A semiconductor plant that thins and etches finished wafers needs an automated wafer wet processing system. It must treat one face of each wafer with acid, rinse it and dry it, while the other face, which carries the circuits, stays dry. Operators load open cassettes by hand and get dry wafers back in them. Different acid recipes run on the same day and must not mix in normal use.

The system stands in a cleanroom and runs around the clock. It handles hydrofluoric and nitric acid, so fumes must stay away from dry wafers and people. The works supplies acids, water, nitrogen, air, vacuum, acid drains and fume extraction.

This is a premium product, in which reliability counts for more than price. The maker builds special machines and also welds plastics. It sells 12 a year, so tooling that pays only over hundreds of parts is ruled out, and a few fitters do all the assembly.

| Target or limit | Value |
|---|---|
| Wafer | 200 mm across, 0.725 mm thick |
| Cassette | 25 slots at 6.35 mm, first 25.4 mm above the seat |
| Cassette seat above floor | 900 ±10 mm (SEMI E15) |
| Cassette set down hard | 100 N |
| Output with a two-minute etch | at least 50 wafers an hour |
| Acid warm-up, 20 to 60 °C, all recipes at once | at most 60 min |
| Leak containment | at least 110% of the acid on board |
| Filtered air over open wafers | at least 0.4 m/s |
| Length, width, height | at most 3700 x 2050 x 2250 mm |
| Longest section carried into the building | 2100 mm |
| Dry mass | at most 1400 kg |
| Mains | 400/230 V, three phases, 16 A |

# The design

**One wet face, one dry face**

An immersion bath wets both faces, so it is out. Spraying a spinning wafer from below would work, but it throws acid mist, and the vacuum and nitrogen would need rotary joints. I hold the wafer face down under a chuck and draw it over a narrow standing wave of liquid. The chuck doesn't spin, and the acid falls straight into troughs beside the wave.

**How many lanes the output needs**

Fifty wafers an hour is one every 72 s, and the etch alone takes 120 s. Lowering and raising the chuck 125 mm at 20 mm/s costs another 12.5 s.

| Layout | Result |
|---|---|
| Two lanes | 144 s a wafer; 11.5 s left for rinse, drying and exchange: too little |
| **Three lanes abreast** | 216 s a wafer; 83.5 s left |
| Four lanes abreast | 4 x 530 = 2120 mm: over the width limit |
| Three lanes end to end | 3 x 1750 = 5250 mm: over the length limit |

The 530 mm pitch takes a 280 mm wide head and, beside it, a separate room for the drive. Each lane has its own tank, pump, heater and filter, which keeps the recipes apart.

**Two cabinets**

The whole system is 3305 mm long, so it can't go in as one section. It parts between a tall dry front end and a low wet cabinet. A foam seal closes the joint, and a shutter closes each lane's transfer slot. A 50 mm crank drops the shutter 100 mm, which clears the 76 mm high slot.

The front end is stacked in three storeys: outgoing air and the robot's base below, wafer handling in the middle, fan filter and electrics on top.

**Reaching every wafer**

A robot on a cross track would need about 1060 mm of travel and one more axis in the clean air. I choose a fixed three-joint arm on a lift. For an outer lane the wrist must stand 355 mm forward and 530 mm sideways of the shoulder: √(355² + 530²) = 638 mm. Two 330 mm links, with the elbow stopped 20° short of straight, reach 2 x 330 x cos 10° = 650 mm. Links of 320 mm would fall short.

The lift's 200 mm carries the fork's pads from 904 to 1104 mm above the floor. The wafers' undersides lie between 935 and 1087 mm. The fork is 2.4 mm thick over foil and pads, in a gap of 6.35 − 0.725 = 5.6 mm between wafers. It thickens only from 15 mm outside the wafer's edge, to limit droop.

**The wave, the chuck and the scan**

The wave rises from a slot 3 x 220 mm, which gives 10 mm beyond the wafer at each end. Under it, 40 sideways holes of 1.2 mm spread the inlet's flow along the slot.

The chuck has six vacuum pads with 10 mm recesses. At −0.8 bar they hold 6 x 78.5 mm² x 0.08 N/mm² = 38 N; the wafer weighs 0.5 N. Nitrogen from 24 holes leaves over the rim to keep liquid off the upper face. At its lower stop the chuck leaves 1.3 mm between wafer and lip. At 60 °C the 97 mm high head grows about 0.5 mm into this gap, which must therefore be set with hot water in the loop.

The chuck moves 125 mm to each side of a head, so that the wafer clears the wave completely. From hand-over to the far end of the etch is 860 mm; 10 mm spare at each end makes a stroke of 880 mm. A ball screw with 10 mm lead gives 300 mm/s at 1800 rpm, within the motor's 3000 rpm and the screw's whirling limit of about 2100 rpm. The screw and rails lie behind a splash shield, in a room swept by clean air.

On the way back the wafer passes a rinse head and a nitrogen knife. The knife's slit is 0.2 x 214 mm, so 400 l/min leaves at about 156 m/s.

**Heat on a 16 A supply**

A 25 l tank needs 25 x 4.2 x 40 = 4200 kJ, taken as water. A 1.5 kW heater gives that in 47 min before losses. With one heater on each phase, the heaviest phase carries 6.5 A for its heater and 4.3 A for servo drives, 10.8 A in all.

**Materials and processes for twelve a year**

| Pieces | Material | Process and what it asks |
|---|---|---|
| Frames | S235 steel tube | Sawn, drilled, welded, coated |
| Bed pads | 316 stainless | Welded on, then all nine milled in one set-up, since welding distorts the frame |
| Front panels, doors | DC01 sheet | Laser-cut; doors folded to pans |
| Tubs, sump, walls | PP | Laser-cut or routed, some bent hot; tenons set the walls for welding |
| Heads, knives, chucks | PVDF | Milled or turned from stock |
| Tanks | PVDF | Pipe between machined plates, welded |
| Robot links, beds, port plates | 6061-T6 aluminium | Milled; many plates keep their stock thickness |
| Console column, wings, tray | ABS | Thermoformed; 1.5° taper and rounded corners |
| Hoods | PC | Routed, bent hot |

Polypropylene suits mass and hydrofluoric acid, but strong hot nitric acid attacks it; how long tubs and sump withstand the recipes must be tested before release. The 12 mm end wall weighs about 22 kg; in 3 mm stainless it would weigh about 48 kg and hydrofluoric acid would attack it.

Rails, ball screws, reducers, motors, pumps, filters, heaters, valves, the fan filter and the control gear are bought. Their quality at this volume is beyond what the shop could make.

**Loading by hand**

The cassette stands on a shelf that projects from the port plate. Two cheeks brace it. A 100 N load on the nest's outer edge, 250 mm out, against a height of 251 mm, pulls 100 x 250 / 251 = 100 N. Even one cheek's upper M4 screw could take it all: in A2-70 it yields at about 3900 N.

**Order of assembly**

1. Weld both frames, mill the bed pads and coat.
2. Fit floor, robot, aligner, fan filter, electrics, console and ports to the front end.
3. Slide the sump with its chemical units into the wet frame; weld the tubs and walls.
4. Fit valves, scan beds, heads, knives and chucks. Level heads and chucks by their jacks, then shim the knives.
5. Fit side panels and hoods, dock the cabinets, then fit shutter boxes, doors and roof. Last, set the gap between chucks and lips with hot water in the loops.

**Check against the brief**

| Target | Verdict |
|---|---|
| Wafer and cassette | Lift range and fork thickness suit all 25 slots; the arm's droop, for which 3.2 mm are left, has to be worked out |
| Seat height | Met at 905 mm, with the feet set 5 mm lower than drawn; 910 mm leaves no margin above |
| 100 N on the cassette | To be tested; the screw loads are low |
| 50 wafers an hour | To be tested; 216 s are available per wafer in its lane, but 72 s for the robot, whose cycle must still be calculated |
| One face treated, the other dry | Wave and scan cover the whole face; dryness to be tested |
| Warm-up | To be tested: 47 min without losses and the loop's own acid, both still to be added up |
| Containment | Met: 1.73 x 1.51 x 0.10 m = 261 l; with a third displaced by equipment, 174 l remain; three 25 l tanks ask for 83 l, plus their loops |
| Filtered air | Missed in part: 980 m³/h through 0.607 m² gives 0.45 m/s at the filter, but the aligner's axis lies 112 mm outside its opening, and the cassettes stand under covers in front of the cabinet. A longer fan filter must reach over the aligner, which must stand further in, and the electrics there must make room; the filter's size, the air speed at the wafers and the arm's way past the aligner have to be worked out. Does the buyer want 0.4 m/s under the closed covers too, which would take a fan filter on each port? |
| Fumes kept from wafers and people | To be tested |
| Recipes kept apart | Met in normal use, by separate loops |
| Overall size | Met: 3305 x 1840 x 2003 mm |
| Longest section | Met: the front end is 2003 mm high, the wet cabinet about 1870 mm long |
| Dry mass | Estimated at 1150 kg; to be weighed |
| Mains | Met on ratings: 10.8 A |
| Twelve a year, limited tooling | Met: no injection moulds or dies |
| Premium price level | Not costed |
| Running around the clock | Not shown: each lane does about 146,000 cycles a year, for which the lives of pumps, screws and moving cables need working out |

I accept two of these four weak spots; the second stays open, and the third must change:

- The middle lane's tank and drain valves are reached only past an outer lane, once that is flushed.
- The three lanes share one sump, so simultaneous leaks could mix. Can the buyer's recipes do so safely? If not, the sump must get walls between the lanes.
- The loops have no shut-off valves and must be drained before any union is undone. One undone too soon would pour acid over the fitter, so each tank must get a lockable hand valve ahead of both pump and drain, turned from a service panel even in the middle lane; the room for it has to be worked out, and the loop beyond it must still be drained first.
- The arm has only 12 mm of reach to spare at the outer lanes.

I haven't yet drawn the tanks' hand valves, or the longer fan filter with the aligner moved under it, into the model that follows. Both hold up its release, and so do the buyer's answers about the covers and the sump, and the test of the polypropylene in the recipes.

design.py (build123d, millimetres) builds the pieces and their assembly, and ends with product, the parts list, where each made piece names the folder of its shop programs. Its other words: bodies: what moves as one, the first standing still; joins: how the copies of a body hold; joints: a tree, each at 0 in the pose drawn; stops: copies that meet at the end of a range; loops: pins that close a linkage; couples: gears, screws, belts and cables; order: each copy with the way it comes from, and how far; show: about six seconds of the product at work; carries: the load of its use; yearly: how many are made in a year; spec: the ratings, loads, sizes and flows of such a product; drives: what moves each axis; tools: tool points with their payload; harnesses: wires and cables with their ends, holds and runs, cut to length. Part 1 of 10:

FILE: design.py
"""Single-sided wafer wet processor: a front end with two cassette ports and a robot, and a wet cabinet with three scanning lanes.

x runs from the front panel's face to the end wall, y = 0 is the middle, z = 0 the floor.
Sizes come first, then the pieces, module by module, then their places in the order of assembly.
"""
import math
from collections import defaultdict
from contextlib import contextmanager
from functools import cache
from typing import NamedTuple

from build123d import *


X, Y, Z = Vector(1, 0, 0), Vector(0, 1, 0), Vector(0, 0, 1)
SIDES = (-1, 1)
CAP, BUTTON, FLANGED, SUNK, GRUB = "ISO4762", "ISO7380", "ISO7380-2", "ISO10642", "ISO4026"
PITCH = {3: 0.5, 4: 0.7, 5: 0.8, 6: 1, 8: 1.25, 12: 1, 16: 2, 22: 1.5, 25: 1.5}
CLEARANCE = {3: 3.4, 4: 4.5, 5: 5.5, 6: 6.6, 8: 9}
HEADS = {  # diameter and height
    CAP: {3: (5.5, 3), 4: (7, 4), 5: (8.5, 5), 6: (10, 6), 8: (13, 8)},
    BUTTON: {4: (7.6, 2.2), 5: (9.5, 2.75), 6: (10.5, 3.3), 8: (14, 4.4)},
    SUNK: {3: (6.72, 1.86), 4: (8.96, 2.48), 5: (11.2, 3.1)},
}
G18, G14, G38, G12, G34 = 9.73, 13.16, 16.66, 20.96, 26.44  # pipe threads G1/8 to G3/4, ISO 228
PITCH.update({G18: 0.907, G14: 1.337, G38: 1.337, G12: 1.814, G34: 1.814})


class Screws(NamedTuple):
    """Like screws: the way their shanks point, and the places where their heads bear."""
    kind: str
    d: float
    length: float
    way: Vector
    places: list

    def moved(self, *ats):
        way = (Plane(ats[0]).from_local_coords(self.way) - ats[0].position).normalized()
        return self._replace(way=way, places=[Plane(at).from_local_coords(p) for at in ats for p in self.places])


def span(width, middle=0):
    return middle - width / 2, middle + width / 2


def polar(radius, angle):
    return radius * math.cos(math.radians(angle)), radius * math.sin(math.radians(angle))


def facing(at, way):
    return Plane(origin=at, z_dir=way).location


def ring(d, count, z, start=0, y=0):
    return [Vector(*polar(d / 2, start + 360 * k / count), z) + Y * y for k in range(count)]


# ---------------------------------------------------------------- Sizes: units as sold
SCREW_SUPPORT_FIXED_BORE = 12  # journal
SCREW_SUPPORT_FIXED_W = 60  # width of the block, or of the flange's square
SCREW_SUPPORT_FIXED_H = 43  # height of the block, or the flange's diameter
SCREW_SUPPORT_FIXED_AXIS = 25  # foot to axis; 0 on a flange
SCREW_SUPPORT_FIXED_L = 25  # housing length
SCREW_SUPPORT_FIXED_COVER = 5  # cover thickness
SCREW_SUPPORT_FIXED_PX = 46  # foot holes across, or bolt circle
SCREW_SUPPORT_FIXED_PZ = 13  # foot holes along the axis
SCREW_SUPPORT_FIXED_HOLE = 6.6  # screw hole
SCREW_SUPPORT_FIXED_FT = 35  # flange thickness, or height of the block's ears
SCREW_SUPPORT_FIXED_TOP = 35  # width of the block above its ears
SCREW_SUPPORT_FIXED_INNER = 34  # length of inner rings and collars

SCREW_SUPPORT_FREE_BORE = 10  # journal
SCREW_SUPPORT_FREE_W = 60  # width of the block, or of the flange's square
SCREW_SUPPORT_FREE_H = 43  # height of the block, or the flange's diameter
SCREW_SUPPORT_FREE_AXIS = 25  # foot to axis; 0 on a flange
SCREW_SUPPORT_FREE_L = 20  # housing length
SCREW_SUPPORT_FREE_PX = 46  # foot holes across, or bolt circle
SCREW_SUPPORT_FREE_HOLE = 6.6  # screw hole
SCREW_SUPPORT_FREE_FT = 35  # height of the block's ears
SCREW_SUPPORT_FREE_TOP = 35  # width of the block above its ears
SCREW_SUPPORT_FREE_OD = 26  # bearing's outside diameter
SCREW_SUPPORT_FREE_B = 8  # bearing's width

SERVO_MOTOR_SQ = 60  # flange square
SERVO_MOTOR_BOLTS = 70  # bolt circle, four holes at 45 degrees
SERVO_MOTOR_HOLE = 5.5  # clear hole
SERVO_MOTOR_N = 50  # spigot diameter h7
SERVO_MOTOR_T = 3  # spigot height
SERVO_MOTOR_LA = 7.5  # flange thickness
SERVO_MOTOR_D = 14  # shaft diameter h6
SERVO_MOTOR_E = 30  # shaft length from the flange's face
SERVO_MOTOR_F = 5  # key width
SERVO_MOTOR_TAP = 5  # centre thread
SERVO_MOTOR_ENC = 56  # encoder cover, width

STRAIN_WAVE_HOLLOW_OD = 74  # flange diameter
STRAIN_WAVE_HOLLOW_FT = 7  # flange thickness
STRAIN_WAVE_HOLLOW_PCD = 64  # flange bolt circle
STRAIN_WAVE_HOLLOW_N = 8  # flange screws
STRAIN_WAVE_HOLLOW_HOLE = 3.5  # flange screw holes
STRAIN_WAVE_HOLLOW_BODY = 54  # body diameter below and above the flange, h7 below
STRAIN_WAVE_HOLLOW_DEPTH = 26.0  # body below the seat
STRAIN_WAVE_HOLLOW_OUTZ = 19  # output face above the seat
STRAIN_WAVE_HOLLOW_L = 52.5  # length of the hollow shaft, which is the length over all
STRAIN_WAVE_HOLLOW_BORE = 14  # free bore for cables
STRAIN_WAVE_HOLLOW_SHAFT = 18  # shaft diameter at the output
STRAIN_WAVE_HOLLOW_OUTD = 45  # output face diameter
STRAIN_WAVE_HOLLOW_OPCD = 34  # output bolt circle
STRAIN_WAVE_HOLLOW_ON = 8  # output threads
STRAIN_WAVE_HOLLOW_OM = 3  # output thread
STRAIN_WAVE_HOLLOW_IND = 27  # input end diameter, h7
STRAIN_WAVE_HOLLOW_IPCD = 20.5  # input bolt circle
STRAIN_WAVE_HOLLOW_IM = 3  # input threads, six, for a pulley or rotor

STEPPER_SCREW_S = 42.3  # side of the square flange
STEPPER_SCREW_L = 40  # body length behind the flange's face
STEPPER_SCREW_P = 31  # pitch of the four screw holes
STEPPER_SCREW_HOLE = 3  # tapped screw hole's thread
STEPPER_SCREW_DEEP = 4.5  # depth of the screw hole
STEPPER_SCREW_PILOT = 22  # centring boss's diameter
STEPPER_SCREW_PH = 2  # centring boss's height
STEPPER_SCREW_D = 8  # screw's outer diameter
STEPPER_SCREW_SL = 200  # screw's length from the flange's face
STEPPER_SCREW_FRONT = 8  # front end cap's thickness
STEPPER_SCREW_CH = 4.5  # chamfer of the four corners
STEPPER_SCREW_NUT = 22  # nut flange's diameter
STEPPER_SCREW_NT = 3.5  # nut flange's thickness
STEPPER_SCREW_NB = 10.2  # nut barrel's diameter
STEPPER_SCREW_NL = 15  # nut's whole length
STEPPER_SCREW_NP = 16  # circle of the nut's four screw holes
STEPPER_SCREW_NH = 3.5  # nut's screw hole

EMERGENCY_STOP_D = 22  # threaded body in the hole
EMERGENCY_STOP_COLLAR = 29.5  # collar diameter
EMERGENCY_STOP_COLLAR_H = 11  # collar height
EMERGENCY_STOP_HEAD = 40  # mushroom head diameter
EMERGENCY_STOP_HEAD_H = 19  # head height
EMERGENCY_STOP_RISE = 39  # head's top above the panel, without a key
EMERGENCY_STOP_TRAVEL = 5  # travel to the latch
EMERGENCY_STOP_PANEL = 2  # panel thickness that it is drawn for
EMERGENCY_STOP_MAX_PANEL = 5  # thickest panel
EMERGENCY_STOP_NUT = 29  # fixing ring diameter
EMERGENCY_STOP_NUT_H = 6  # fixing ring height
EMERGENCY_STOP_DEEP = 47  # depth behind the panel's front, without solder tabs
EMERGENCY_STOP_BLOCK_W = 10  # width of one contact block
EMERGENCY_STOP_BLOCK_L = 38  # length of the contact blocks
EMERGENCY_STOP_BLOCKS = 2  # contact blocks side by side
EMERGENCY_STOP_SCREW = 5.5  # head of a terminal screw, turned from behind (0: solder tabs)

FAN_FILTER_UNIT_L = 1175  # length
FAN_FILTER_UNIT_B = 575  # width
FAN_FILTER_UNIT_HF = 70  # filter panel's height
FAN_FILTER_UNIT_H = 300  # overall height
FAN_FILTER_UNIT_RIM = 20  # width of the filter's frame, which seats on the ledge
FAN_FILTER_UNIT_INLET = 266  # inlet diameter
FAN_FILTER_UNIT_FAN = 355  # fan wheel diameter
FAN_FILTER_UNIT_GUARD = 8  # pitch of the guard's bars

# ---------------------------------------------------------------- Sizes: front cabinet
BASE_Z, TOP_Z, HALF_W = 68, 1998, 820
PANEL_T, FRONT_HALF, REAR_HALF, REAR_X = 3, 920, 880, 897
TUBE_WALL, TUBE_CORNER = 3, 1.5  # the corner radius in walls
POST_WALL, BEARER_W, BEARER_WALL = 5, 60, 6  # a wall under a hinge or a drive is as thick as its screws
FRONT_POST, REAR_POST, RAIL_W, RAIL_H = 90, 100, 50, 40
INNER_HALF = HALF_W - RAIL_W
DOORWAY = (PANEL_T + FRONT_POST, REAR_X - REAR_POST)
FLOOR_RAIL_Z, MID_RAIL_Z, TOP_RAIL_Z = 470, 1387, TOP_Z - RAIL_H
FLOOR_Z, CEILING_Z, SKIN_T = FLOOR_RAIL_Z + RAIL_H, MID_RAIL_Z + RAIL_H, 2
CROSS_RAIL_X = (PANEL_T + RAIL_W / 2, REAR_X - RAIL_W / 2)
CROSS_HOLE_Y = span(1200)
MULLION, MULLION_Y, MULLION_T = 40, (-35, 25), 8  # angle 60 x 40 x 8, about a port's bolts
FLOOR_RAIL_X = (68, 832)
MIDDLE_X, FLOOR_DUCT_AT = 450, (730, -80)
FOOT_D, FOOT_H, FOOT_STUD, FOOT_PLATE_T, FOOT_BUSH_D, FRONT_FOOT_X = 58, 32, 100, 16, 25, 22
FILTER_L, FILTER_B, FILTER_RIM = FAN_FILTER_UNIT_L, FAN_FILTER_UNIT_B, FAN_FILTER_UNIT_RIM  # FFU 1175 x 575
FAN_BOX_H, FILTER_GASKET, FILTER_TAP = FAN_FILTER_UNIT_H - 15, 4, (-520, FILTER_B / 2, 250)
CURB_B, CURB_L, CURB_T, CURB_H, CURB_GAP = FILTER_B + 1.8, FILTER_L + 1.8, 3, 60, 60  # inside sizes
STRAP_Y, CONTROL_Y, CONTROL_W, CONTROL_H = 400, 596, 680, 510
GUSSET_DEEP, GUSSET_H, GUSSET_FLANGE, GUSSET_FOOT = 120, 200, 25, 60  # the gear plates' folded sides
HAT_W, HAT_H, HAT_L, ROWS_Y, DUCT_Y = 35, 7.5, 640, (410, 140), 280  # top-hat rail EN 60715
DUCT_W, DUCT_H, DUCT_SLOT, DUCT_PITCH, CROSS_DUCT_L = 40, 80, 14, 25, 1140
DUCT_Z = CEILING_Z + PANEL_T + DUCT_Y
DRIVE_SIZE, DRIVE_BODY, DRIVES_X = (40, 168, 170), 144, (-50, 25, 100, 175)
BOARD_SIZE, BOARD_T, BOARD_Z = (250, 100), 1.6, 22
ISOLATOR_AT, GLAND_AT, LAMP_Y, LAMP_L = (-700, 1800), (-700, 1920), 680, 600
VACUUM_AT, HOST_AT, EARTH_Z, EARTH_SEAT = (700, 1800), (700, 1880), 1640, 5
PANEL_EARTH_AT, DOOR_EARTH_X, DOOR_TIE_X = (-655, 1850), 50, 200
POST_SLOT, POST_SLOT_Z, LEAD_HOLE, LEAD_HOLE_AT = (60, 110, 20), 1530, 20, (820, 1400)  # cable ways in the rear posts
SIDE_STOP_Z, TIE_SLOT, TIE_PITCH = 1729, (12, 5), 12
SPARE_HOLE_X, SPARE_HOLES = 814, [(865, z) for z in (176, 680, 1182, 1893)] + [(814, 1692)]

DOOR_GAP, DOOR_T, DOOR_DEPTH = 2, 2, 20
DOOR_X, DOOR_W = DOORWAY[0] + DOOR_GAP, DOORWAY[1] - DOORWAY[0] - 2 * DOOR_GAP
DOORS = {"Lower": (110, 503, 290), "Middle": (505, 1385, 652), "Upper": (1429, 1956, 444)}  # bottom, top, hinge spacing
HINGE_X, HINGE_OUT, HINGE_H, LEAF_H, LEAF_T, LEAF_SCREW_X = -9, 8, 100, 60, 6, 24
LATCH_X, LATCH_W, LATCH_H = 662, 40, 85
PAWL_Y, PAWL_T = RAIL_W + 0.8, 6
WINDOW_W, WINDOW_H, WINDOW_TRIM = 505, 703, 12
INTERLOCK_Y, INTERLOCK_Z, DOOR_STOP_Z = 34, 120, -110
INTERLOCK_D, INTERLOCK_TAIL, INTERLOCK_NOSE, INTERLOCK_GAP = 12, 17, 13, 4  # M12 x 1
REEL_R, REEL_H = 42, 48
REEL_GROOVE = [(REEL_R, 16), (28, 20), (28, 40), (REEL_R, 44)]

# ---------------------------------------------------------------- Sizes: console
SHELL_T, SHELL_GAP, FORM_X = 3.5, 0.5, 20
DRAFT, FORM_R = 1.5, 11  # taper and inside radius of the formed covers
COLUMN_HALF, COLUMN_X, COLUMN_CORNER_X, COLUMN_FLAT, COLUMN_R, COLUMN_Z = 215, -283, -262, 95, 70, (62, 1972)
NICHE_HALF, NICHE_Z, SCREEN_TILT = 190, (1045, 1411), 13.5
SCREEN_AT = Plane((-211, 0, 1203), x_dir=-Y, z_dir=(-X).rotate(Axis.Y, SCREEN_TILT)).location
SCREEN_W, SCREEN_H, SCREEN_BEZEL, SCREEN_BODY, SCREEN_CUT = 326, 266, 12, (290, 230), (292, 232, 3)
TOWER_X, TOWER_Z, TOWER_D, TOWER_BASE, TOWER_LENS = -297, 1650, 70, 156, 39
SCOOP_R, SCONCE_X, SCONCE_R, SCONCE_H = 47, -275, 70, 137
FRONT_STOP_Z, KEY_Z, PANEL_HOLE = 1467, 850, 22.3
RESET_AT, RESET_TRAVEL = Pos(0, COLUMN_HALF, FRONT_STOP_Z) * Rot(0, 0, DRAFT) * Pos(-170, 0, 0) * Rot(-90, 0, 0), 3  # on the column's far flank
VENT_Z, VENT_SIZE, VENT_PITCH, VENT_COUNT = 197, (64, 10), (78, 25), (3, 7)
WING_Z, WING_H, WING_Y, WING_ARC, WING_CENTRE_X, WING_EDGE_R, WING_CORNER_R = 1745, 450, (150, 918), 1725, 1440, 40, 60
CLEAT, WING_CLEAT_Y, WING_CLEAT_L, COLUMN_CLEAT_Z = 25, 500, 300, (70, 1500)
CLEAT_GAP, COLUMN_SCREW_Z, WING_SCREW_Y = 0.65, (90, 284, 478, 672, 1470), span(200)
TRAY_HALF, TRAY_X, TRAY_CORNER_X, TRAY_Z = 240, -560, -510, (912, 968)
KEYBOARD_X, KEYBOARD_D = -400, 190
STRUT_T, STRUT_R, CLAMP_T, CLAMP_R, BOND_LINE, BOND_WALL = 6, 8, 4, 5, 0.05, 0.25  # the formed tray is thickest at its rim
TRAY_FLOOR_Z, KEYBOARD_H = TRAY_Z[0] - TRAY_Z[1] + SHELL_T, 44
KEYBOARD_LEAD, CONSOLE_HOLE_D, CONSOLE_HOLE_Z = (COLUMN_X - SHELL_T, 110, 944), 60, 1800
SCREEN_SOCKETS = {"USB-A": (-70, -60, -45), "pluggable 3.81 2": (-20, -60, -45), "RJ45": (30, -60, -45)}
CONSOLE_PLUG_AT, LOOM_X, LOOM_LOW = (-5, 120, 1450), -120, 700  # the column's loom hangs in a loop from its plug

# ---------------------------------------------------------------- Sizes: load port (origin on the floor, under the middle of its back)
PORT_Y, PORT_W, PORT_T, PORT_TOP = 505, 470, 30, 1386  # ports 470 wide at 505
PORT_OPENING, PORT_BOLT_Y = (310, (910, 1215)), 210
PORT_WINDOW = ((-PORT_T, 1), span(PORT_OPENING[0]), PORT_OPENING[1], 12)  # pockets: x, y, z, corner radius
PORT_HOLLOW = ((-20, 0), span(360), (215, 830), 20)
SEAT_GROOVE = [((-PORT_T, 2 - PORT_T), span(374 + 2 * w), span(404 + 2 * w, 1050), 20 + w) for w in (6, 0)]
KICK_GROOVE = ((-PORT_T, 1.5 - PORT_T), span(PORT_W + 20), (104, 110), 2)
TROLLEY_POCKETS = [((-PORT_T, 15 - PORT_T), span(140), (84, 100), 6), *[((-PORT_T, 8 - PORT_T), span(14, y), (735, 780), 6) for y in span(430)]]
HEADER_T, HEADER_H = 25, 81
SEAT_Z, NEST_T, SHELF_T, SHELF_HALF, SHELF_X, CHEEK_T = 910, 5, 12, 168, -412, 8  # load height 900 +-10, SEMI E15
SHELF_Z = SEAT_Z - NEST_T
PIVOT_X, PIVOT_Z, CHEEK_R = -230, 868, 189
COVER_X, COVER_HALF, COVER_Z, PANE_T, TRIM, TRIM_T = -428, 177, (897, 1230), 6, 20, 2
ARM_W, ARM_T, ARM_Z = 44, 25, (854, 1062)
COVER_HANDLE_X, HANDLE_HOLES = -105, 120
TARGET_L, TARGET_Z, COVER_SWITCH_L = 44, 1002, 32
COVER_SWITCH_X = PIVOT_X + (ARM_W + TARGET_L) / 2
CASSETTE_X, CASSETTE_H, SLOT_FIRST, SLOT_PITCH, SLOT_W, SLOTS = -170, 203, 25.4, 6.35, 1.7, 25  # wafer slots 200
CASSETTE_HALF, CASSETTE_STRAIGHT, NEST_PLAY, NEST_GUIDE_H, NEST_LEAD_IN = 106, 70, 0.3, 10, (3.5, 6)
SHOW_SLOT = 13
WAFER_D, WAFER_T = 200, 0.725  # wafer 200

# ---------------------------------------------------------------- Sizes: ball screw axis
# Its frame: z along the screw from the fixed bearing's shoulder, y out of the bed's face.
BED_W, BED_T, GUIDE_X, SCREW_Y, LEAD = 164, 20, 58, 25, 10
GUIDE_W, GUIDE_H, GUIDE_PITCH, GUIDE_SEAT = 20, 17.5, 60, 9  # profile rail 20
BLOCK_W, BLOCK_L, BLOCK_H, BLOCK_HOLES = 44, 78, 30, (32, 36)
NUT_START, THREAD_OVER = 18, 74  # the nut's nearest place; thread beyond the stroke
SADDLE_Y, SADDLE_Z, SADDLE_MID = 55, (-8, 48), 20
SERVO_Z, BRACKET_T, COUPLING_Z, JOURNAL_Z = -95, 14, -87, -42
KEY_WAY = (36, 6)  # notch in the motor bracket for the key of the coupling's clamp screw
BUFFER_D, BUFFER_H, BUFFER_STUD = 12, 14, 10
RING_L, RAIL_SPARE = 10, 7  # a ring buffer gives 3 at most; the rails run on past both ends of the blocks' travel
RING_BUFFERS = {"Flange buffer": (21, 29), "Saddle buffer": (28.2, 40)}  # bore and outside

# ---------------------------------------------------------------- Sizes: robot and aligner
ROBOT_PLATE_T, ROBOT_BASE_T, ROBOT_D, ROBOT_TOP, LID_T, BEARER_Y = 15, 15, 320, 655, 6, 190
ROBOT_Z = BASE_Z + RAIL_H + ROBOT_PLATE_T
MAST_AT = Pos(0, -110, 365)
ROBOT_STROKE, ROBOT_RAISED = 200, 195
LIFT_TUBE_D, LIFT_TUBE_WALL, LIFT_TUBE_L, LIFT_TUBE_Y, LIFT_FOOT_T = 160, 8, 211, 28, 15
LINK_L, LINK_W, LINK_H, LINK_WALL, LINK_FLOOR = 330, 100, 82, 8, 6
REDUCER_BODY, REDUCER_OUT, CABLE_BORE = STRAIN_WAVE_HOLLOW_BODY, STRAIN_WAVE_HOLLOW_OUTZ, STRAIN_WAVE_HOLLOW_BORE
REDUCER_IN, REDUCER_RATIO, REDUCER_TURN = REDUCER_OUT + 1 - STRAIN_WAVE_HOLLOW_L, 50, 22.5
BELT_PITCH, BELT_W, BELT_Z, PINION_TEETH, WHEEL_TEETH, SHORT_BELT, LONG_BELT = 3, 9, -60, 20, 40, 73, 167
BELT_TAKE_UP = 2.5
JOINT_MOTOR_Z, CRADLE_FLOOR, SMALL_PILOT, SMALL_HOLES, SMALL_SOCKET_Z = -48, 4, 22, 31, -34  # NEMA 17
HAND_L, WRIST_T, FORK_T, FOIL_T, PAD_H, FORK_W, FORK_GAP = 300, 18, 1.7, 0.3, 0.4, 110, 60
FORK_ROOT_X, FORK_ROOT_T = HAND_L - 115, 5  # thick as far as 15 from the wafer's edge, against droop
WRIST_X, WRIST_HUB, WRIST_PORT_Z, FORK_PORT_X, MAPPER_L = (-46, 90), (-36, 42), 12, 67, 60
KEEL_X, KEEL_W, KEEL_H, LINER_SEAT, LINER_PLUG, LINER_BORE, LINER_L, LINER_MOUTH = 185, 56, 12, 22, 22.09, 11, 81, 0.6
CABLE_POST_AT, CABLE_POST_H, LOOP_X, LOOP_Y = Pos(66, 55, ROBOT_Z + ROBOT_BASE_T), 255, -50, 27
FORK_PADS = [(HAND_L - 65, 0), (HAND_L + 50, -42.5), (HAND_L + 50, 42.5)]
TIE_MOUNT_H = 4.5
LINK_TIES = [Plane((55, LINK_W / 2 - LINK_WALL, 30), x_dir=X, z_dir=-Y).location, Pos(180, 0, 4 - KEEL_H)]
FOOT_TIE = Plane((LOOP_X - 8, LIFT_TUBE_Y, LIFT_FOOT_T / 2), x_dir=Z, z_dir=X).location
CABLE_POST_TIES = [(LOOP_Y, 120), (LOOP_Y, CABLE_POST_H - 15), (-LOOP_Y, CABLE_POST_H - 15)]
ARM_POSE = {"shoulder": 90, "elbow": 180, "wrist": 165}
ARM_LIMITS = {"shoulder": (-170, 170), "elbow": (20, 340), "wrist": (-170, 170)}
ALIGNER_Y, ALIGNER_H, STAND_T, STAND_WEB, STAND_TIE_X, STAND_TIES_Z = 680, 378, 5, 65, 60, (90, 230)
ALIGNER_HOLE, ALIGNER_HOLE_D = (690, 735), 40
SPIN_CHUCK = [(12, 10), (12, 33), (20, 39), (20, 45)]
SPIN_CHUCK_BORES = [(8, (10, 24)), (3, (24, 45)), (34, (44.5, 45))]  # shaft seat, vacuum way, cup

# ---------------------------------------------------------------- Sizes: wet cabinet
DOCK_GAP, WALL_T, LANE_PITCH, LANES = 25, 12, 530, {"E": -1, "D": 0, "C": 1}
DOCK_W, DOCK_Z = 450, (514, 1329)
DOCK_RIM, DOCK_FRAME_Z = 30, (428, 1374)
SEAL_W, SEAL_LAND, SEAL_FREE, SEAL_GROOVE = 15, 5, 10, 7
CABLE_WAY_D, CABLE_WAY_Z = 50, 380
LANE_SOCKETS, SOCKET_Z, SOCKET_THREAD, SOCKET_L = {"Power": (-25, 8), "Signal": (25, 19), "Trip": (75, 6)}, 300, 25, (-30, 22)  # y and poles
SOCKET_PLATE_T, SOCKETS_Y = 6, (-50, 100)
WALL_X = REAR_X + PANEL_T + DOCK_GAP
WET_X = (WALL_X + WALL_T, 2687)
WET_L, WET_MID = WET_X[1] - WET_X[0], sum(WET_X) / 2
WET_TUBE, SIDE_T, STATIONS = 40, 10, (1015, 1531, 2071, 2667)  # frame
WET_RAIL_Y, WET_FEET_X = HALF_W - SIDE_T - WET_TUBE / 2, (954, 2622)
DECK_X, DECK_Z, DECK_T = 985, 800, 15
BEARER_Z = DECK_Z - DECK_T - WET_TUBE
TRACK_Z, TRACK_W, TRACK_GROOVE = (975, 998), 29, 8
ARCH_TOP, ARCH_SIDE, ARCH_R, FRONT_WALL_TOP = 1497, 1392, 80, 1400
HOOD_L, HOOD_T, LINER_T, HOOD_MARGIN, HOOD_WINDOW_Z = 442, 5, 2, 38, 1040
HOOD_STOP = 10  # the bridge across the middle of the inner groove
OUTER_HOOD, INNER_HOOD = (260, 1385, 45), (247, 1370, 45)  # half width, top, corner radius
SERVICE_X, SERVICE_PITCH, SERVICE_Z, GRIP_Z, MAGNET_SEAT = 1801, 540, (286, 913), 862, 19.8
MAGNET_X, PANEL_SWITCH_IN, PANEL_SWITCH_OUT = 200, WET_TUBE - 2, 12
PANEL_SWITCH_X = [SERVICE_X + k * SERVICE_PITCH - MAGNET_X for k in (-1, 0, 1)]
SUMP_HALF, SUMP_H, SUMP_T, SUMP_DRAIN_X = 765, 170, 10, 2540
LEAK_CORD_D, LEAK_CORD_X, LEAK_CORD_Y = 5, (1000, 2630), (LANE_PITCH / 2, 742)  # the sensing cable runs round every skid
SLING_SLOT = (100, 28)
COLLAR_D, COLLAR_WALL, COLLAR_L = 160, 5, 60
COLLARS = [(k * LANE_PITCH, 935, 100) for k in LANES.values()] + [(330, 600, 80)]  # y, z and orifice, of each tub and of the tank bay
ORIFICE_AT, EXHAUST_TAP_Y, EXHAUST_SWITCH_H = (15, 20), -55, 45  # from a collar's middle; a tub's orifice lies higher than its dam
GLAND_WINDOW, HATCH, HATCH_Z, COVER_LAP = (470, 60), (420, 300), 580, 22  # openings in the end wall
WALL_COVER_T, WALL_SEAL_T, WALL_SEAL_PRESSED = 8, 2, 1.7
TIE_STRIP, TIE_STRIP_T = (30, 1504), 6
TIE_OUT = (WET_TUBE + TIE_STRIP[0]) / 2

# ---------------------------------------------------------------- Sizes: a lane (machine x and z, y from its middle)
SLOT_WIDE, SLOT_Z, SLOT_RECESS = 320, (1020, 1096), (350, (969, 1124))
SHUTTER_PLUG_Z = 435
BOX_Y, BOX_Z, BOX_SIZE, BOX_T, CONDUIT_AT, CONDUIT_D = 68, 785, (90, 150, 152), 3, (-50, -20), 20
GROMMET_AT, SPARE_SEATS = (-78, 823), [(15, 952), (-128, 876), (-184, 761)]
FLOOR_BUSH_AT, FLOOR_BUSH_W, FLOOR_BUSH_T = (WALL_X + CONDUIT_AT[0], BOX_Y + CONDUIT_AT[1]), 30, 5
CRANK_R, ROD_L, ROD_T, SHUTTER_T, SHUTTER_W, SHUTTER_Z = 50, 162, 9.5, 8, 344, (1005, 1111)
SHUTTER_X = WET_X[0] + 1
LOAD_X, LOAD_Z, SCAN_STROKE, LIFT_RANGE = 1105, 1060, 880, (-125, 5)
SCAN_OVER = 10  # travel left between the hand-over and the front buffer
BED_X, BED_Y = (1000, 2265), 222
BED_FOOT_L, BED_FOOT_R, BED_CLEAR, BED_SHIFT = 56, 6, 1, 6.5  # its feet stand on the frame's pads, and it shifts from under the track to lift out
BED_FOOT_X, BED_BOLT_X = 13, 30  # from a bearer's middle: the bolt passes beside the tube
BED_PAD_L, BED_PAD_Y, BED_PAD_T, BED_PAD_EDGE = BED_FOOT_L + 2, (-4, BED_T + 6), 8, 4  # y from the bed's face
SCAN_AT = Plane((LOAD_X - SCAN_OVER + SADDLE_MID + NUT_START + SCAN_STROKE, BED_Y, DECK_Z + BED_W / 2), x_dir=-Z, z_dir=-X).location
POST_X, POST_T, POST_Z = (-50, 70), 12, (810, 1262)  # the lift's post, from the chuck's axis
POST_Y = BED_Y - SADDLE_Y - POST_T
LIFT_BLOCK_Z, LIFT_SCREW, BEAM_T, ARM_FOOT_T, LIFT_PLATE_T = 1185, (45, 134), 20, 8, 8
LIFT_LEAD = (0, -STEPPER_SCREW_S / 2 - 4, 5 - STEPPER_SCREW_L)  # in the motor's frame
LIFT_RAIL_L, LIFT_STOP_X = LIFT_RANGE[1] - LIFT_RANGE[0] + BLOCK_L + 2 * RAIL_SPARE, 61
LIFT_RAIL_AT = Pos(0, POST_Y, LIFT_BLOCK_Z + sum(LIFT_RANGE) / 2) * Rot(0, 0, 180)
HOME_SENSOR_AT, SENSOR_D, SENSOR_L, SENSOR_NOSE = (-16.5, POST_Y + POST_T, LIFT_BLOCK_Z + 22), 8, 30, 15.5  # M8 x 1
LIMIT_ZONE, LIMIT_GAP, LIMIT_Y, LIMIT_TIE_Y = 5, 1, POST_Y + POST_T / 2, 145  # the post covers a sensor over each end of the scan
LIMITS_X = (LOAD_X - SCAN_OVER + POST_X[0] + LIMIT_ZONE, LOAD_X - SCAN_OVER + SCAN_STROKE + POST_X[1] - LIMIT_ZONE)
LIMIT_NOSE, LIMIT_TAIL = POST_Z[0] - LIMIT_GAP - DECK_Z + DECK_T, 8
CHAIN_INSIDE, CHAIN_OUTSIDE, CHAIN_R, CHAIN_PITCH, CHAIN_LINKS = (15, 30), (19, 41), 38, 26, (18, 1)  # links below and above
CHAIN_H, CHAIN_Y, CHAIN_END_X, CARRIER_TIES = 2 * CHAIN_R + CHAIN_OUTSIDE[0], 202, 10, (55, 112)
CHAIN_X = LOAD_X + CHAIN_END_X + CHAIN_PITCH * (CHAIN_LINKS[0] - CHAIN_LINKS[1])
ROOF_TIES_X, CARRIER_TOP = (CHAIN_X + 50, 1870, 2130), 1180
DECK_HOLE_AT, DECK_HOLE_D = (2180, 181), 56  # the cables' way up into the drive's room
CHUCK_D, CHUCK_H, FACE_T, VACUUM_D, NITROGEN_D, CHUCK_SEALS = 206, 150, 18, 90, 172, (110, 154, 192)  # wafer chuck 200
CHUCK_CORD, CHUCK_GROOVE = 2, (2.8, 1.65)  # it squeezes the cord by a sixth
CHUCK_PORTS = {VACUUM_D: 70, NITROGEN_D: 38}  # the heights of the two steps
CHUCK_TOP, CHUCK_SEAT, CHUCK_PILOT, CHUCK_PILOT_H = CHUCK_H - 1, 16, 15.8, 4  # it hangs 1 under the arm, where three jacks tilt it by up to 13 mrad
CHUCK_OUTSIDE = [(CHUCK_PILOT / 2, CHUCK_TOP + CHUCK_PILOT_H), (CHUCK_PILOT / 2, CHUCK_TOP, 0.8), (35, CHUCK_TOP),
                 (35, CHUCK_PORTS[VACUUM_D], 1), (58, CHUCK_PORTS[VACUUM_D], 3), (58, CHUCK_PORTS[NITROGEN_D], 1), (CHUCK_D / 2, CHUCK_PORTS[NITROGEN_D], 3)]
CHUCK_BEVEL = [(CHUCK_D / 2 - 2, 0.5), (CHUCK_D / 2, 4)]
BEAM_Z = LOAD_Z + CHUCK_H
SHIELD_Y, SHIELD_T, SHIELD_H, BED_ROOF_T = 148, 5, 195, 8
GRILLE_AT, GRILLE_SLOT, GRILLE_PITCH, GRILLE_SLOTS = (200, 882), (130, 10), 20, 5  # y and z in the end wall
LIFT_COVER_T, LIFT_COVER_Z, LIFT_COVER_GAP, ARM_SLOT_W = 3, (1002, 1318), 5, 78  # the gap is to the chuck's rim
BED_ROOF_Z = DECK_Z + BED_W + BED_ROOF_T
CARRIER_Z = BED_ROOF_Z + CHAIN_H + 1
KNIFE_X, HEADS_X = 1260, {"rinse": 1450, "etch": 1840}
RISER_X, RISER_HALF, RISER_T, RISER_RIM, HEAD_WINDOW = (1190, 2091), 122, 40, 4, (124, 44)
HEAD_Z = DECK_Z + RISER_T - RISER_RIM
KNIFE_FOOT, KNIFE_T, KNIFE_TOP, KNIFE_L, KNIFE_LEAN, KNIFE_WINDOW = 54, 30, 109, 232, 15, ((-36, -1), 32)  # it leans toward the wet side
PLENUM_DEEP, PLENUM_Z, SLIT = 20, (76, 92), 0.2
RAMP_AT = Pos(KNIFE_X, 0, RISER_T - polar(KNIFE_FOOT, KNIFE_LEAN)[1]) * Rot(0, KNIFE_LEAN, 0)  # from the deck's face
SHIM_W, SHIM_T = 50, 1
KNIFE_AT = RAMP_AT * Pos(0, 0, SHIM_T)
BASIN, BASIN_Z, PLINTH_W, PLINTH_Z, TROUGH_Z, LIP_Z, LIP_SLOPE, POOL = (130, 280), (6, 70), 44, 60, 24, 97, 12, (3, 220)
LIP_RING, LIP_CORD, LIP_GROOVE = 20, 2, (2.8, 1.6)  # width of the O-ring's oval; its groove squeezes it by a fifth
GALLERY, SPARGER_SEAT, SPARGER_PLAY = (12, 216, 30), (16, 224, 3), 0.2  # wide, long and deep, in the plinth
SPARGER_RIB, SPARGER_WALL, JET_D, JET_PITCH, JET_PAIRS, JET_Z = (6, 212, 7), 1.5, 1.2, 10.5, 20, 3.5
SKID_X, SKID_W, SKID_T, UNIT_FOOT_T, BANK_FLANGE_T = (1090, 2450), 400, 15, 12, 12
TANK_D, TANK_WALL, TANK_H, TANK_FLOOR_W, TANK_FLOOR_T, TANK_LID_T = 315, 8, 350, 335, 30, 20
FILTER_X, PUMP_X, HEATER_X, TUB_DRAIN_X, TROUGH_X, KNIFE_PORT_X = 2160, 1420, 2330, 2400, 41, -15
FRONT_BAY_X, BAY_TIES_Y = 1180, (-240, 265)  # the middle lane's pump stands on the near skid and its filter on the far one, each behind a service panel
DOSING_X, LEVEL_Y, LEVEL_H, FLARE_L, PORT_DEEP, PORT_BORE = 110, -100, 50, 30, 12, 8
FLOAT_AT, FLOAT_DROP, FLOAT_H, BLEED_AT = (-70, 90, 0), 70, 20, (80, -75, 0)  # in the tank's lid: the overfill switch, and the return of the filter's vent
PAN_X, PAN_Y, PAN_DEEP, PAN_R = (1000, 2672), (-243, 110), 4, 14  # sunk in the deck
TENON_Z, TENON_PLAY, DAM_H = (40, 120), 0.3, 100  # above the deck
GUTTER_T, GUTTER_DEEP, WEEP_Y, GUTTER_LEAD_AT = 8, 105, -150, (-215, 732)  # the gutter passes under the shutter's crank
SPILLWAY, WEEP = ((-190, -40), (4, 16)), (20, 60)  # y and height above the deck, in the dam; the slot in the gutter
TUB_WALLS_Y = span(LANE_PITCH - WALL_T)
STEM_L, STEM_FLATS = 8, {G18: 14, G38: 22, G12: 24}  # screw-in units
TUB_DRAIN = (TUB_DRAIN_X - DECK_X, 0, -DECK_T - PAN_DEEP)
FLOW_METER_L, FLOW_METER_NECK, FLOW_METER_LEAD, FLOW_TIE_Y = 141, 68, (0, -26, 98), 95  # from the head's underside
TANK_SEAT_D, TANK_SEAT = TANK_D + 1, 2  # floor and lid centre the shell for welding
TANK_OUTLET, TANK_DRAIN = ((-TANK_FLOOR_W / 2, y, TANK_FLOOR_T / 2) for y in (0, -30))
TANK_WELL_X, TANK_WELL_W = -112, 60
OVERFLOW_WAY, OVERFLOW_R = Vector(*polar(1, 210)), (120, 240)  # a closed tube from the lid, lower than vent and heads, to the drain valves' outlet
DRAIN_AT, DRAIN_BODY, DRAIN_STEM = X * HEADS_X["etch"] + OVERFLOW_WAY * OVERFLOW_R[1], ((-102, 18), span(40), (0, 30)), SKID_T + SUMP_T  # on the skid
DRAIN_COILS_X, DRAIN_LEAD = (-30, -58, -86), (-58, 0, 75)
DRAIN_PORTS = {"overflow": (G12, (0, 0, 30), Z), "tank": (G12, (-58, 20, 15), Y), "rear": (G14, (-30, -20, 15), -Y), "front": (G14, (-86, -20, 15), -Y)}
DOSING_Y = {"flush": -40, "chemical 1": 8, "chemical 2": 40, "chemical 3": 72}  # ports in the lid
UNIT_PORTS = {  # root and way of each flare union
    "Bellows pump": {"in": ((60, 0, 40), X), "out": ((60, 0, 125), X), "air": ((-75, -20, 110), -Y)},
    "Chemical filter": {"in": ((0, -50, 40), -Y), "out": ((0, 50, 40), Y), "drain": ((-50, 0, 25), -X), "vent": ((0, 0, 365), Z)},
    "Inline heater": {"in": ((0, 60, 50), Y), "out": ((0, -60, 360), -Y), "dump": ((60, 0, 50), X), "drain": ((0, -60, 25), -Y)}}
HEATER_SOCKET, PROBE_SOCKET = (0, 45, 425), (45, 0, 425)
TUBES = {4: (2.5, G18), 6.35: (4, G14), 9.53: (6.35, G38), 12.7: (9.5, G12)}  # PFA tube: bore, and the thread of its fitting
LINES = {"tank vent": 9.53, "rinse drain 1": 12.7, "rinse drain 2": 12.7, "water": 9.53, "knife gas": 9.53, "pump air": 6.35, "flush": 6.35, "tub drain": 12.7,
         "dump": 9.53, "chemical 1": 6.35, "chemical 2": 6.35, "chemical 3": 6.35, "chuck gas": 4, "chuck vacuum": 4}  # tube of each line
CARTRIDGES, CARTRIDGE_L = {"chuck vacuum": "Liquid trap", "chuck gas": "Chuck gas filter", "knife gas": "Knife gas filter"}, 70  # they stand on the valve block
VALVED = [line for line in LINES if "drain" not in line and "vent" not in line]
TIED = {"tank vent": -208, "water": -144, "knife gas": -112, "pump air": -80}  # they run under the deck's bearers, at these y
BOWL_ROOM = 80  # no tube passes nearer over a filter, whose bowl lifts 280
VALVE_PITCH, VALVE_BLOCK, VALVE_Z, SUPPLY_Z, SEAT_PORT_Z, BANK_DEEP = 32, (50, 470, 110), 285, 40, 70, 80
VALVE_X, VALVE_CARRIER_T, SUPPLY_WINDOW = STATIONS[-1] - WET_TUBE / 2, 8, (450, 36)  # the works' fittings lie inside the cabinet, over the sump
LINE_Y = {line: VALVE_PITCH * (k - (len(LINES) - 1) / 2) for k, line in enumerate(LINES)}
BANK_SOCKETS = {use: (-VALVE_BLOCK[0] - BANK_DEEP, y, 50) for use, y in (("level", -100), ("drain", -50), ("probe", 50), ("flow", 100), ("limits", 130), ("link", 160), ("leak", 205))}
GLAND_HOLES = {4: 4.2, 6.35: 6.5, 9.53: 9.8, 12.7: 13}  # for each size of tube

# ---------------------------------------------------------------- Screws, each set in the frame of the pieces that it joins
# The screws of covers and light fittings hold in walls of 2 or 3 mm; under those of the sheets the coat is masked, so that they earth them
FLOOR_SCREWS = Screws(BUTTON, 5, 12, -Z, [(x, y, FLOOR_Z + SKIN_T) for x in FLOOR_RAIL_X for y in CROSS_HOLE_Y])
CEILING_SCREWS = Screws(BUTTON, 5, 12, -Z, [(x, y, CEILING_Z + PANEL_T) for x in CROSS_RAIL_X for y in CROSS_HOLE_Y])
ROOF_SCREWS = Screws(BUTTON, 5, 12, -Z, [(x, y, TOP_Z + SKIN_T) for x in CROSS_RAIL_X for y in CROSS_HOLE_Y])
REAR_SCREWS = Screws(BUTTON, 5, 12, -X, [(REAR_X + PANEL_T, s * (HALF_W - RAIL_W / 2), z) for s in SIDES for z in (150, 730, 1310, 1890)])
STRAP_SCREWS = Screws(BUTTON, 5, 12, -Z, [(s * (CURB_B / 2 + 23), 0, SKIN_T) for s in SIDES])
CONTROL_SCREWS = [Screws(BUTTON, 5, 12, -Z, places) for places in ([(0, -25, SKIN_T)], [(x, GUSSET_DEEP - 20, SKIN_T) for x in span(CONTROL_W + GUSSET_FLANGE)])]
HAT_SCREWS = Screws(BUTTON, 4, 6, -Z, [(x, 0, 1) for x in span(360)])
DRIVE_SCREWS = Screws(BUTTON, 4, 6, -Z, [(0, y, 3) for y in span(156)])
LAMP_SCREWS = Screws(BUTTON, 4, 6, Z, [(x, 0, -3) for x in span(LAMP_L - 18)])
DOCK_SCREWS = Screws(CAP, 5, 16, Z, [(x, 0, BASE_Z - 10) for x in (CROSS_RAIL_X[1], STATIONS[0])])
SLOT_WALL_SCREWS = Screws(FLANGED, 5, 40, X, [(REAR_X, k * LANE_PITCH, z - 12 * s) for k in LANES.values() for s, z in zip(SIDES, DOCK_FRAME_Z)])
HINGE_POST_SCREWS = Screws(BUTTON, 5, 12, Y, [(-18, -LEAF_T, s * 41) for s in SIDES])
HINGE_DOOR_SCREWS = Screws(BUTTON, 5, 16, Y, [(LEAF_SCREW_X, -LEAF_T, s * 18) for s in SIDES])
PAWL_SCREW = Screws(BUTTON, 5, 12, -Y, [(0, PAWL_Y + PAWL_T, 0)])
REEL_SCREWS = Screws(BUTTON, 5, 12, Y, [(DOOR_W / 2 + p.X, 0, p.Y) for p in ring(66, 3, 0, 90)])

COLUMN_CLEATS = [Pos(0, s * COLUMN_HALF, 0) * Rot(0, 0, s * DRAFT) * Pos(-CLEAT_GAP, -s * (SHELL_T + CLEAT / 2), 0) for s in SIDES]
WING_CLEATS = [Pos(0, -WING_CLEAT_Y, s * WING_H / 2) * Rot(0, -s * DRAFT, 0) * Pos(-CLEAT_GAP, 0, -s * (SHELL_T + CLEAT / 2)) for s in SIDES]
COLUMN_SCREWS = [Screws(BUTTON, 5, 12, Y * -s, [(-CLEAT / 2, s * (SHELL_T + CLEAT / 2), z) for z in COLUMN_SCREW_Z]).moved(at) for s, at in zip(SIDES, COLUMN_CLEATS)]
WING_SCREWS = [Screws(BUTTON, 5, 12, Z * -s, [(-CLEAT / 2, y, s * (SHELL_T + CLEAT / 2)) for y in WING_SCREW_Y]).moved(at) for s, at in zip(SIDES, WING_CLEATS)]
SCREEN_SCREWS = Screws(BUTTON, 4, 12, Z, [(x, y, -SHELL_T) for x in span(308) for y in span(200)])
TRAY_SCREWS = Screws(BUTTON, 6, 20, X, [(COLUMN_X - SHELL_T - BOND_WALL - CLAMP_T, y, 944) for y in span(60)])
KEYBOARD_SCREWS = Screws(BUTTON, 4, 12, Z, [(0, y, -CLAMP_T) for y in span(300)])

PORT_BOLTS = Screws(BUTTON, 8, 45, X, [(-PORT_T, s * PORT_BOLT_Y, z) for s in SIDES for z in (138, 178)])
HEADER_SCREWS = Screws(CAP, 8, 55, -X, [(PANEL_T + MULLION_T, s * PORT_BOLT_Y, 1345) for s in SIDES])  # from inside, through mullion, panel and plate
SHELF_SCREWS = Screws(CAP, 5, 30, -X, [(-12, y, SHELF_Z - SHELF_T / 2) for y in span(200)])
CHEEK_BACK_SCREWS = Screws(CAP, 4, 30, -X, [(-12, 0, 1150)])
CHEEK_FOOT_SCREWS = Screws(CAP, 4, 20, Z, [(x, 0, SHELF_Z - SHELF_T) for x in (-350, -110)])
BAR_SCREWS = Screws(CAP, 5, 30, Z, [(PIVOT_X, y, SHELF_Z - 31) for y in span(180)])
NEST_SCREWS = Screws(SUNK, 5, 16, -Z, [(x, 0, SEAT_Z) for x in span(140, CASSETTE_X)])
ARM_SCREWS = [Screws(BUTTON, 4, 16, Y * s, [(PIVOT_X, s * (COVER_HALF - PANE_T), z) for z in (930, 1048)]) for s in SIDES]
TARGET_SCREWS = Screws(CAP, 4, 30, X, [(PIVOT_X, -COVER_HALF - ARM_T / 2, z) for z in (975, 1030)])
COVER_HANDLE_SCREWS = Screws(BUTTON, 5, 12, Z, [(0, y, -PANE_T) for y in span(HANDLE_HOLES)])

BLOCK_SCREWS = Screws(CAP, 5, 20, -Y, [(x, BLOCK_H + 15, z) for x in span(BLOCK_HOLES[0]) for z in span(BLOCK_HOLES[1])])
ARM_FOOT_SCREWS = Screws(BUTTON, 5, 14, -Y, [(x, BLOCK_H + ARM_FOOT_T, z) for x, _, z in BLOCK_SCREWS.places])
NUT_SCREWS = Screws(CAP, 5, 20, Z, ring(38, 4, -10, 45, SCREW_Y))
FIXED_SCREWS = Screws(CAP, 6, 45, -Y, [(x, SCREW_SUPPORT_FIXED_FT, z) for x in span(SCREW_SUPPORT_FIXED_PX) for z in span(SCREW_SUPPORT_FIXED_PZ, -14.5)])
FREE_SCREWS = Screws(CAP, 6, 45, -Y, [(x, SCREW_SUPPORT_FREE_FT, 0) for x in span(SCREW_SUPPORT_FREE_PX)])
BRACKET_SCREWS = Screws(CAP, 6, 25, -Y, [(x, 15, SERVO_Z + BRACKET_T / 2) for x in span(86)])
SERVO_SCREWS = Screws(CAP, 5, 16, Z, ring(SERVO_MOTOR_BOLTS, 4, SERVO_Z - SERVO_MOTOR_LA, 45, SCREW_Y))
POST_SCREWS = Screws(CAP, 6, 16, -Y, [(s * GUIDE_X, SADDLE_Y + 5, z) for s in SIDES for z in span(20, SADDLE_MID)])
LIFT_FOOT_SCREWS = Screws(CAP, 6, 25, -Z, [(s * GUIDE_X, 42, SADDLE_Z[1] + LIFT_FOOT_T) for s in SIDES])

ROBOT_PLATE_SCREWS = Screws(CAP, 6, 25, -Z, [(x, s * BEARER_Y, ROBOT_Z) for x in span(300) for s in SIDES])
ROBOT_BASE_SCREWS = Screws(CAP, 6, 25, Z, ring(260, 4, ROBOT_Z - ROBOT_PLATE_T, 45))
MAST_FOOT_SCREWS = Screws(CAP, 6, 25, Z, [(x, MAST_AT.position.Y - BED_T / 2, ROBOT_Z + 7) for x in (-70, -45, 45, 70)])
MAST_TOP_SCREWS = Screws(BUTTON, 5, 16, -Z, [(x, MAST_AT.position.Y - BED_T / 2, ROBOT_TOP + LID_T) for x in span(80)])
CAP_SCREWS = Screws(BUTTON, 4, 16, -Z, ring(LIFT_TUBE_D - LIFT_TUBE_WALL, 6, 0, 0, LIFT_TUBE_Y))
LID_SCREWS = Screws(BUTTON, 4, 16, -Z, [(x, s * (LINK_W - LINK_WALL) / 2, LINK_H) for x in (0, 200, LINK_L) for s in SIDES])
REDUCER_SCREWS = Screws(CAP, 3, 12, -Z, ring(STRAIN_WAVE_HOLLOW_PCD, STRAIN_WAVE_HOLLOW_N, STRAIN_WAVE_HOLLOW_FT, REDUCER_TURN))
OUTPUT_SCREWS = Screws(CAP, 3, 10, -Z, ring(STRAIN_WAVE_HOLLOW_OPCD, STRAIN_WAVE_HOLLOW_ON, LINK_FLOOR))
WHEEL_SCREWS = Screws(CAP, 3, 30, Z, ring(STRAIN_WAVE_HOLLOW_IPCD, 3, REDUCER_IN - 26))

CRADLE_SCREWS = Screws(BUTTON, 4, 16, -Z, [(0, y, 0) for y in span(56)])
FORK_SCREWS = Screws(BUTTON, 4, 16, -Z, [(x, y, WRIST_T + FOIL_T + FORK_ROOT_T) for x in (55, 80) for y in span(36)])
CABLE_POST_SCREWS = Screws(BUTTON, 5, 12, -Z, [(20, y, SKIN_T) for y in span(40)])
STAND_SCREWS = Screws(CAP, 6, 16, -Z, [(x, 0, STAND_T) for x in (-25, 150)])
EDGE_SENSOR_SCREWS = Screws(BUTTON, 4, 10, Z, [(x, 0, ALIGNER_H - STAND_T) for x in (100, 145)])

SIDE_SCREW_X = (947, 1371, 1803, 2235, STATIONS[-1])
SIDE_SCREW_PLACES = [(x, z) for x in SIDE_SCREW_X for z in (BASE_Z + WET_TUBE / 2, 953)] + [(STATIONS[-1], z) for z in (369, 677)]
SIDE_SCREWS = [Screws(FLANGED, 5, 20, Y * -s, [(x, s * HALF_W, z) for x, z in SIDE_SCREW_PLACES]) for s in SIDES]
GRIP_SCREWS = Screws(BUTTON, 6, 25, -Y, [(x, SIDE_T, 0) for x in span(HANDLE_HOLES)])
MAGNETS = [(x, SIDE_T, BEARER_Z + WET_TUBE / 2 - SERVICE_Z[0]) for x in span(2 * MAGNET_X)]
GEAR_MOTOR_SCREWS = Screws(SUNK, 4, 20, -X, [(WALL_T, y, z) for y, z in ((-14, 12), (14, 12), (0, -26))])
BOX_SCREWS = Screws(BUTTON, 4, 12, X, [(-BOX_T, y, z) for y in span(176) for z in (-52, 84)])
GLAND_SCREWS = Screws(FLANGED, 5, 20, -X, [(WALL_COVER_T, y, z) for y in span(280) for z in span(GLAND_WINDOW[1] + COVER_LAP)])
HATCH_SCREWS = Screws(FLANGED, 5, 20, -X, [(WALL_COVER_T, y, z) for y in span(280) for z in span(HATCH[1] + COVER_LAP)])
BED_BOLTS = Screws(CAP, 8, 25, Z, [(x + BED_BOLT_X, BED_Y + BED_T / 2, DECK_Z - DECK_T) for x in STATIONS[:3]])
LIFT_STOPS = Screws(GRUB, 6, BUFFER_STUD, Y, [(LIFT_STOP_X, POST_Y, BEAM_Z + BEAM_T / 2 + end + z) for end, z in zip(LIFT_RANGE, span(BEAM_T + BUFFER_D))])
BED_ROOF_SCREWS = Screws(BUTTON, 5, 16, -Z, [(x, BED_Y + 8, BED_ROOF_Z) for x in (1040, 1635, 2230)])
CHAIN_SCREWS = Screws(BUTTON, 4, 10, -Z, [(CHAIN_PITCH / 2, y, 2) for y in span(21)])
CARRIER_SCREWS = Screws(BUTTON, 5, 12, -Y, [(45, POST_Y + POST_T + SKIN_T, z) for z in (1090, 1160)])
LIFT_PLATE_SCREWS = Screws(CAP, 5, 20, -Z, [(x, POST_Y + POST_T / 2, POST_Z[1] + LIFT_PLATE_T) for x in span(30, LIFT_SCREW[0])])
LIFT_NUT_SCREWS = Screws(CAP, 3, 12, -Z, [(x, 0, STEPPER_SCREW_NT) for x in span(STEPPER_SCREW_NP)])
LIFT_COVER_SCREWS = [Screws(BUTTON, 4, 10, X * -s, [(x + 3 * s, POST_Y + POST_T / 2, z)]) for s, x, z in zip(SIDES, POST_X, (1030, 1230))]
CHUCK_SCREWS = Screws(CAP, 6, 35, -Z, ring(44, 3, CHUCK_H + BEAM_T, 90))
CHUCK_JACKS = Screws(GRUB, 8, 25, -Z, ring(50, 3, CHUCK_TOP + 25, 30))
FACE_SCREWS = Screws(CAP, 8, 30, -Z, ring(132, 6, CHUCK_PORTS[NITROGEN_D], 30))
LIP_SCREWS = Screws(CAP, 5, 20, -Z, [(x, y, PLINTH_Z + 8) for x in span(32) for y in span(130)])
JACK_SCREWS = Screws(GRUB, 8, 25, -Z, [(-78, -110, 25), (-78, 110, 25), (78, 0, 25)])
BASIN_SCREWS = Screws(CAP, 5, 30, -Z, [(-78, 0, 20), (78, 22, 20)])
KNIFE_LIP_SCREWS = Screws(CAP, 4, 20, -X, [(10, y, PLENUM_Z[0] - 8) for y in (-90, 10, 90)])  # the middle one passes the inlet
KNIFE_SCREWS = Screws(CAP, 5, 30, -Z, [(-(KNIFE_FOOT + KNIFE_T) / 2, y, 10) for y in span(160)])
TANK_SCREWS = Screws(CAP, 6, 25, -Z, [(s * 145, s * 145, UNIT_FOOT_T) for s in SIDES])
BANK_SCREWS = Screws(CAP, 6, 70, X, [(-VALVE_BLOCK[0] - BANK_FLANGE_T, k * VALVE_PITCH, z) for k in (-2, 5) for z in (10, 90)])
MANIFOLD_SCREWS = Screws(CAP, 6, 45, X, [(VALVE_CARRIER_T - 45, k * VALVE_PITCH, 90) for k in (-6, 2)])  # they hold the block while its bank is off
UNIT_SCREWS = Screws(CAP, 6, 25, -Z, [(s * 72, s * 72, UNIT_FOOT_T) for s in SIDES])


def guide_pitch(length):
    """The long, lightly loaded scan rails are ordered with every second hole."""
    return GUIDE_PITCH * (2 if length > SCAN_STROKE else 1)


def guide_screws(length):
    count = int((length - 14) // guide_pitch(length)) + 1
    return Screws(CAP, 5, 20, -Y, [(0, GUIDE_SEAT, (k - (count - 1) / 2) * guide_pitch(length)) for k in range(count)])


def rail_length(stroke):
    return stroke + BLOCK_L + 2 * RAIL_SPARE


def small_motor_screws(plate):
    """Through a plate on a NEMA 17 flange, in the motor's frame."""
    return Screws(CAP, 3, 8 if plate < 6 else 12, -Z, [(x, y, plate) for x in span(SMALL_HOLES) for y in span(SMALL_HOLES)])


def guide_places(stroke):
    return [Pos(s * GUIDE_X, 0, NUT_START + SADDLE_MID + stroke / 2) for s in SIDES]


def pitch_radius(teeth):
    return teeth * BELT_PITCH / math.tau


def belt_centres(teeth):
    free = BELT_PITCH * (teeth - (WHEEL_TEETH + PINION_TEETH) / 2)
    return (free + math.sqrt(free ** 2 - 8 * pitch_radius(WHEEL_TEETH - PINION_TEETH) ** 2)) / 4
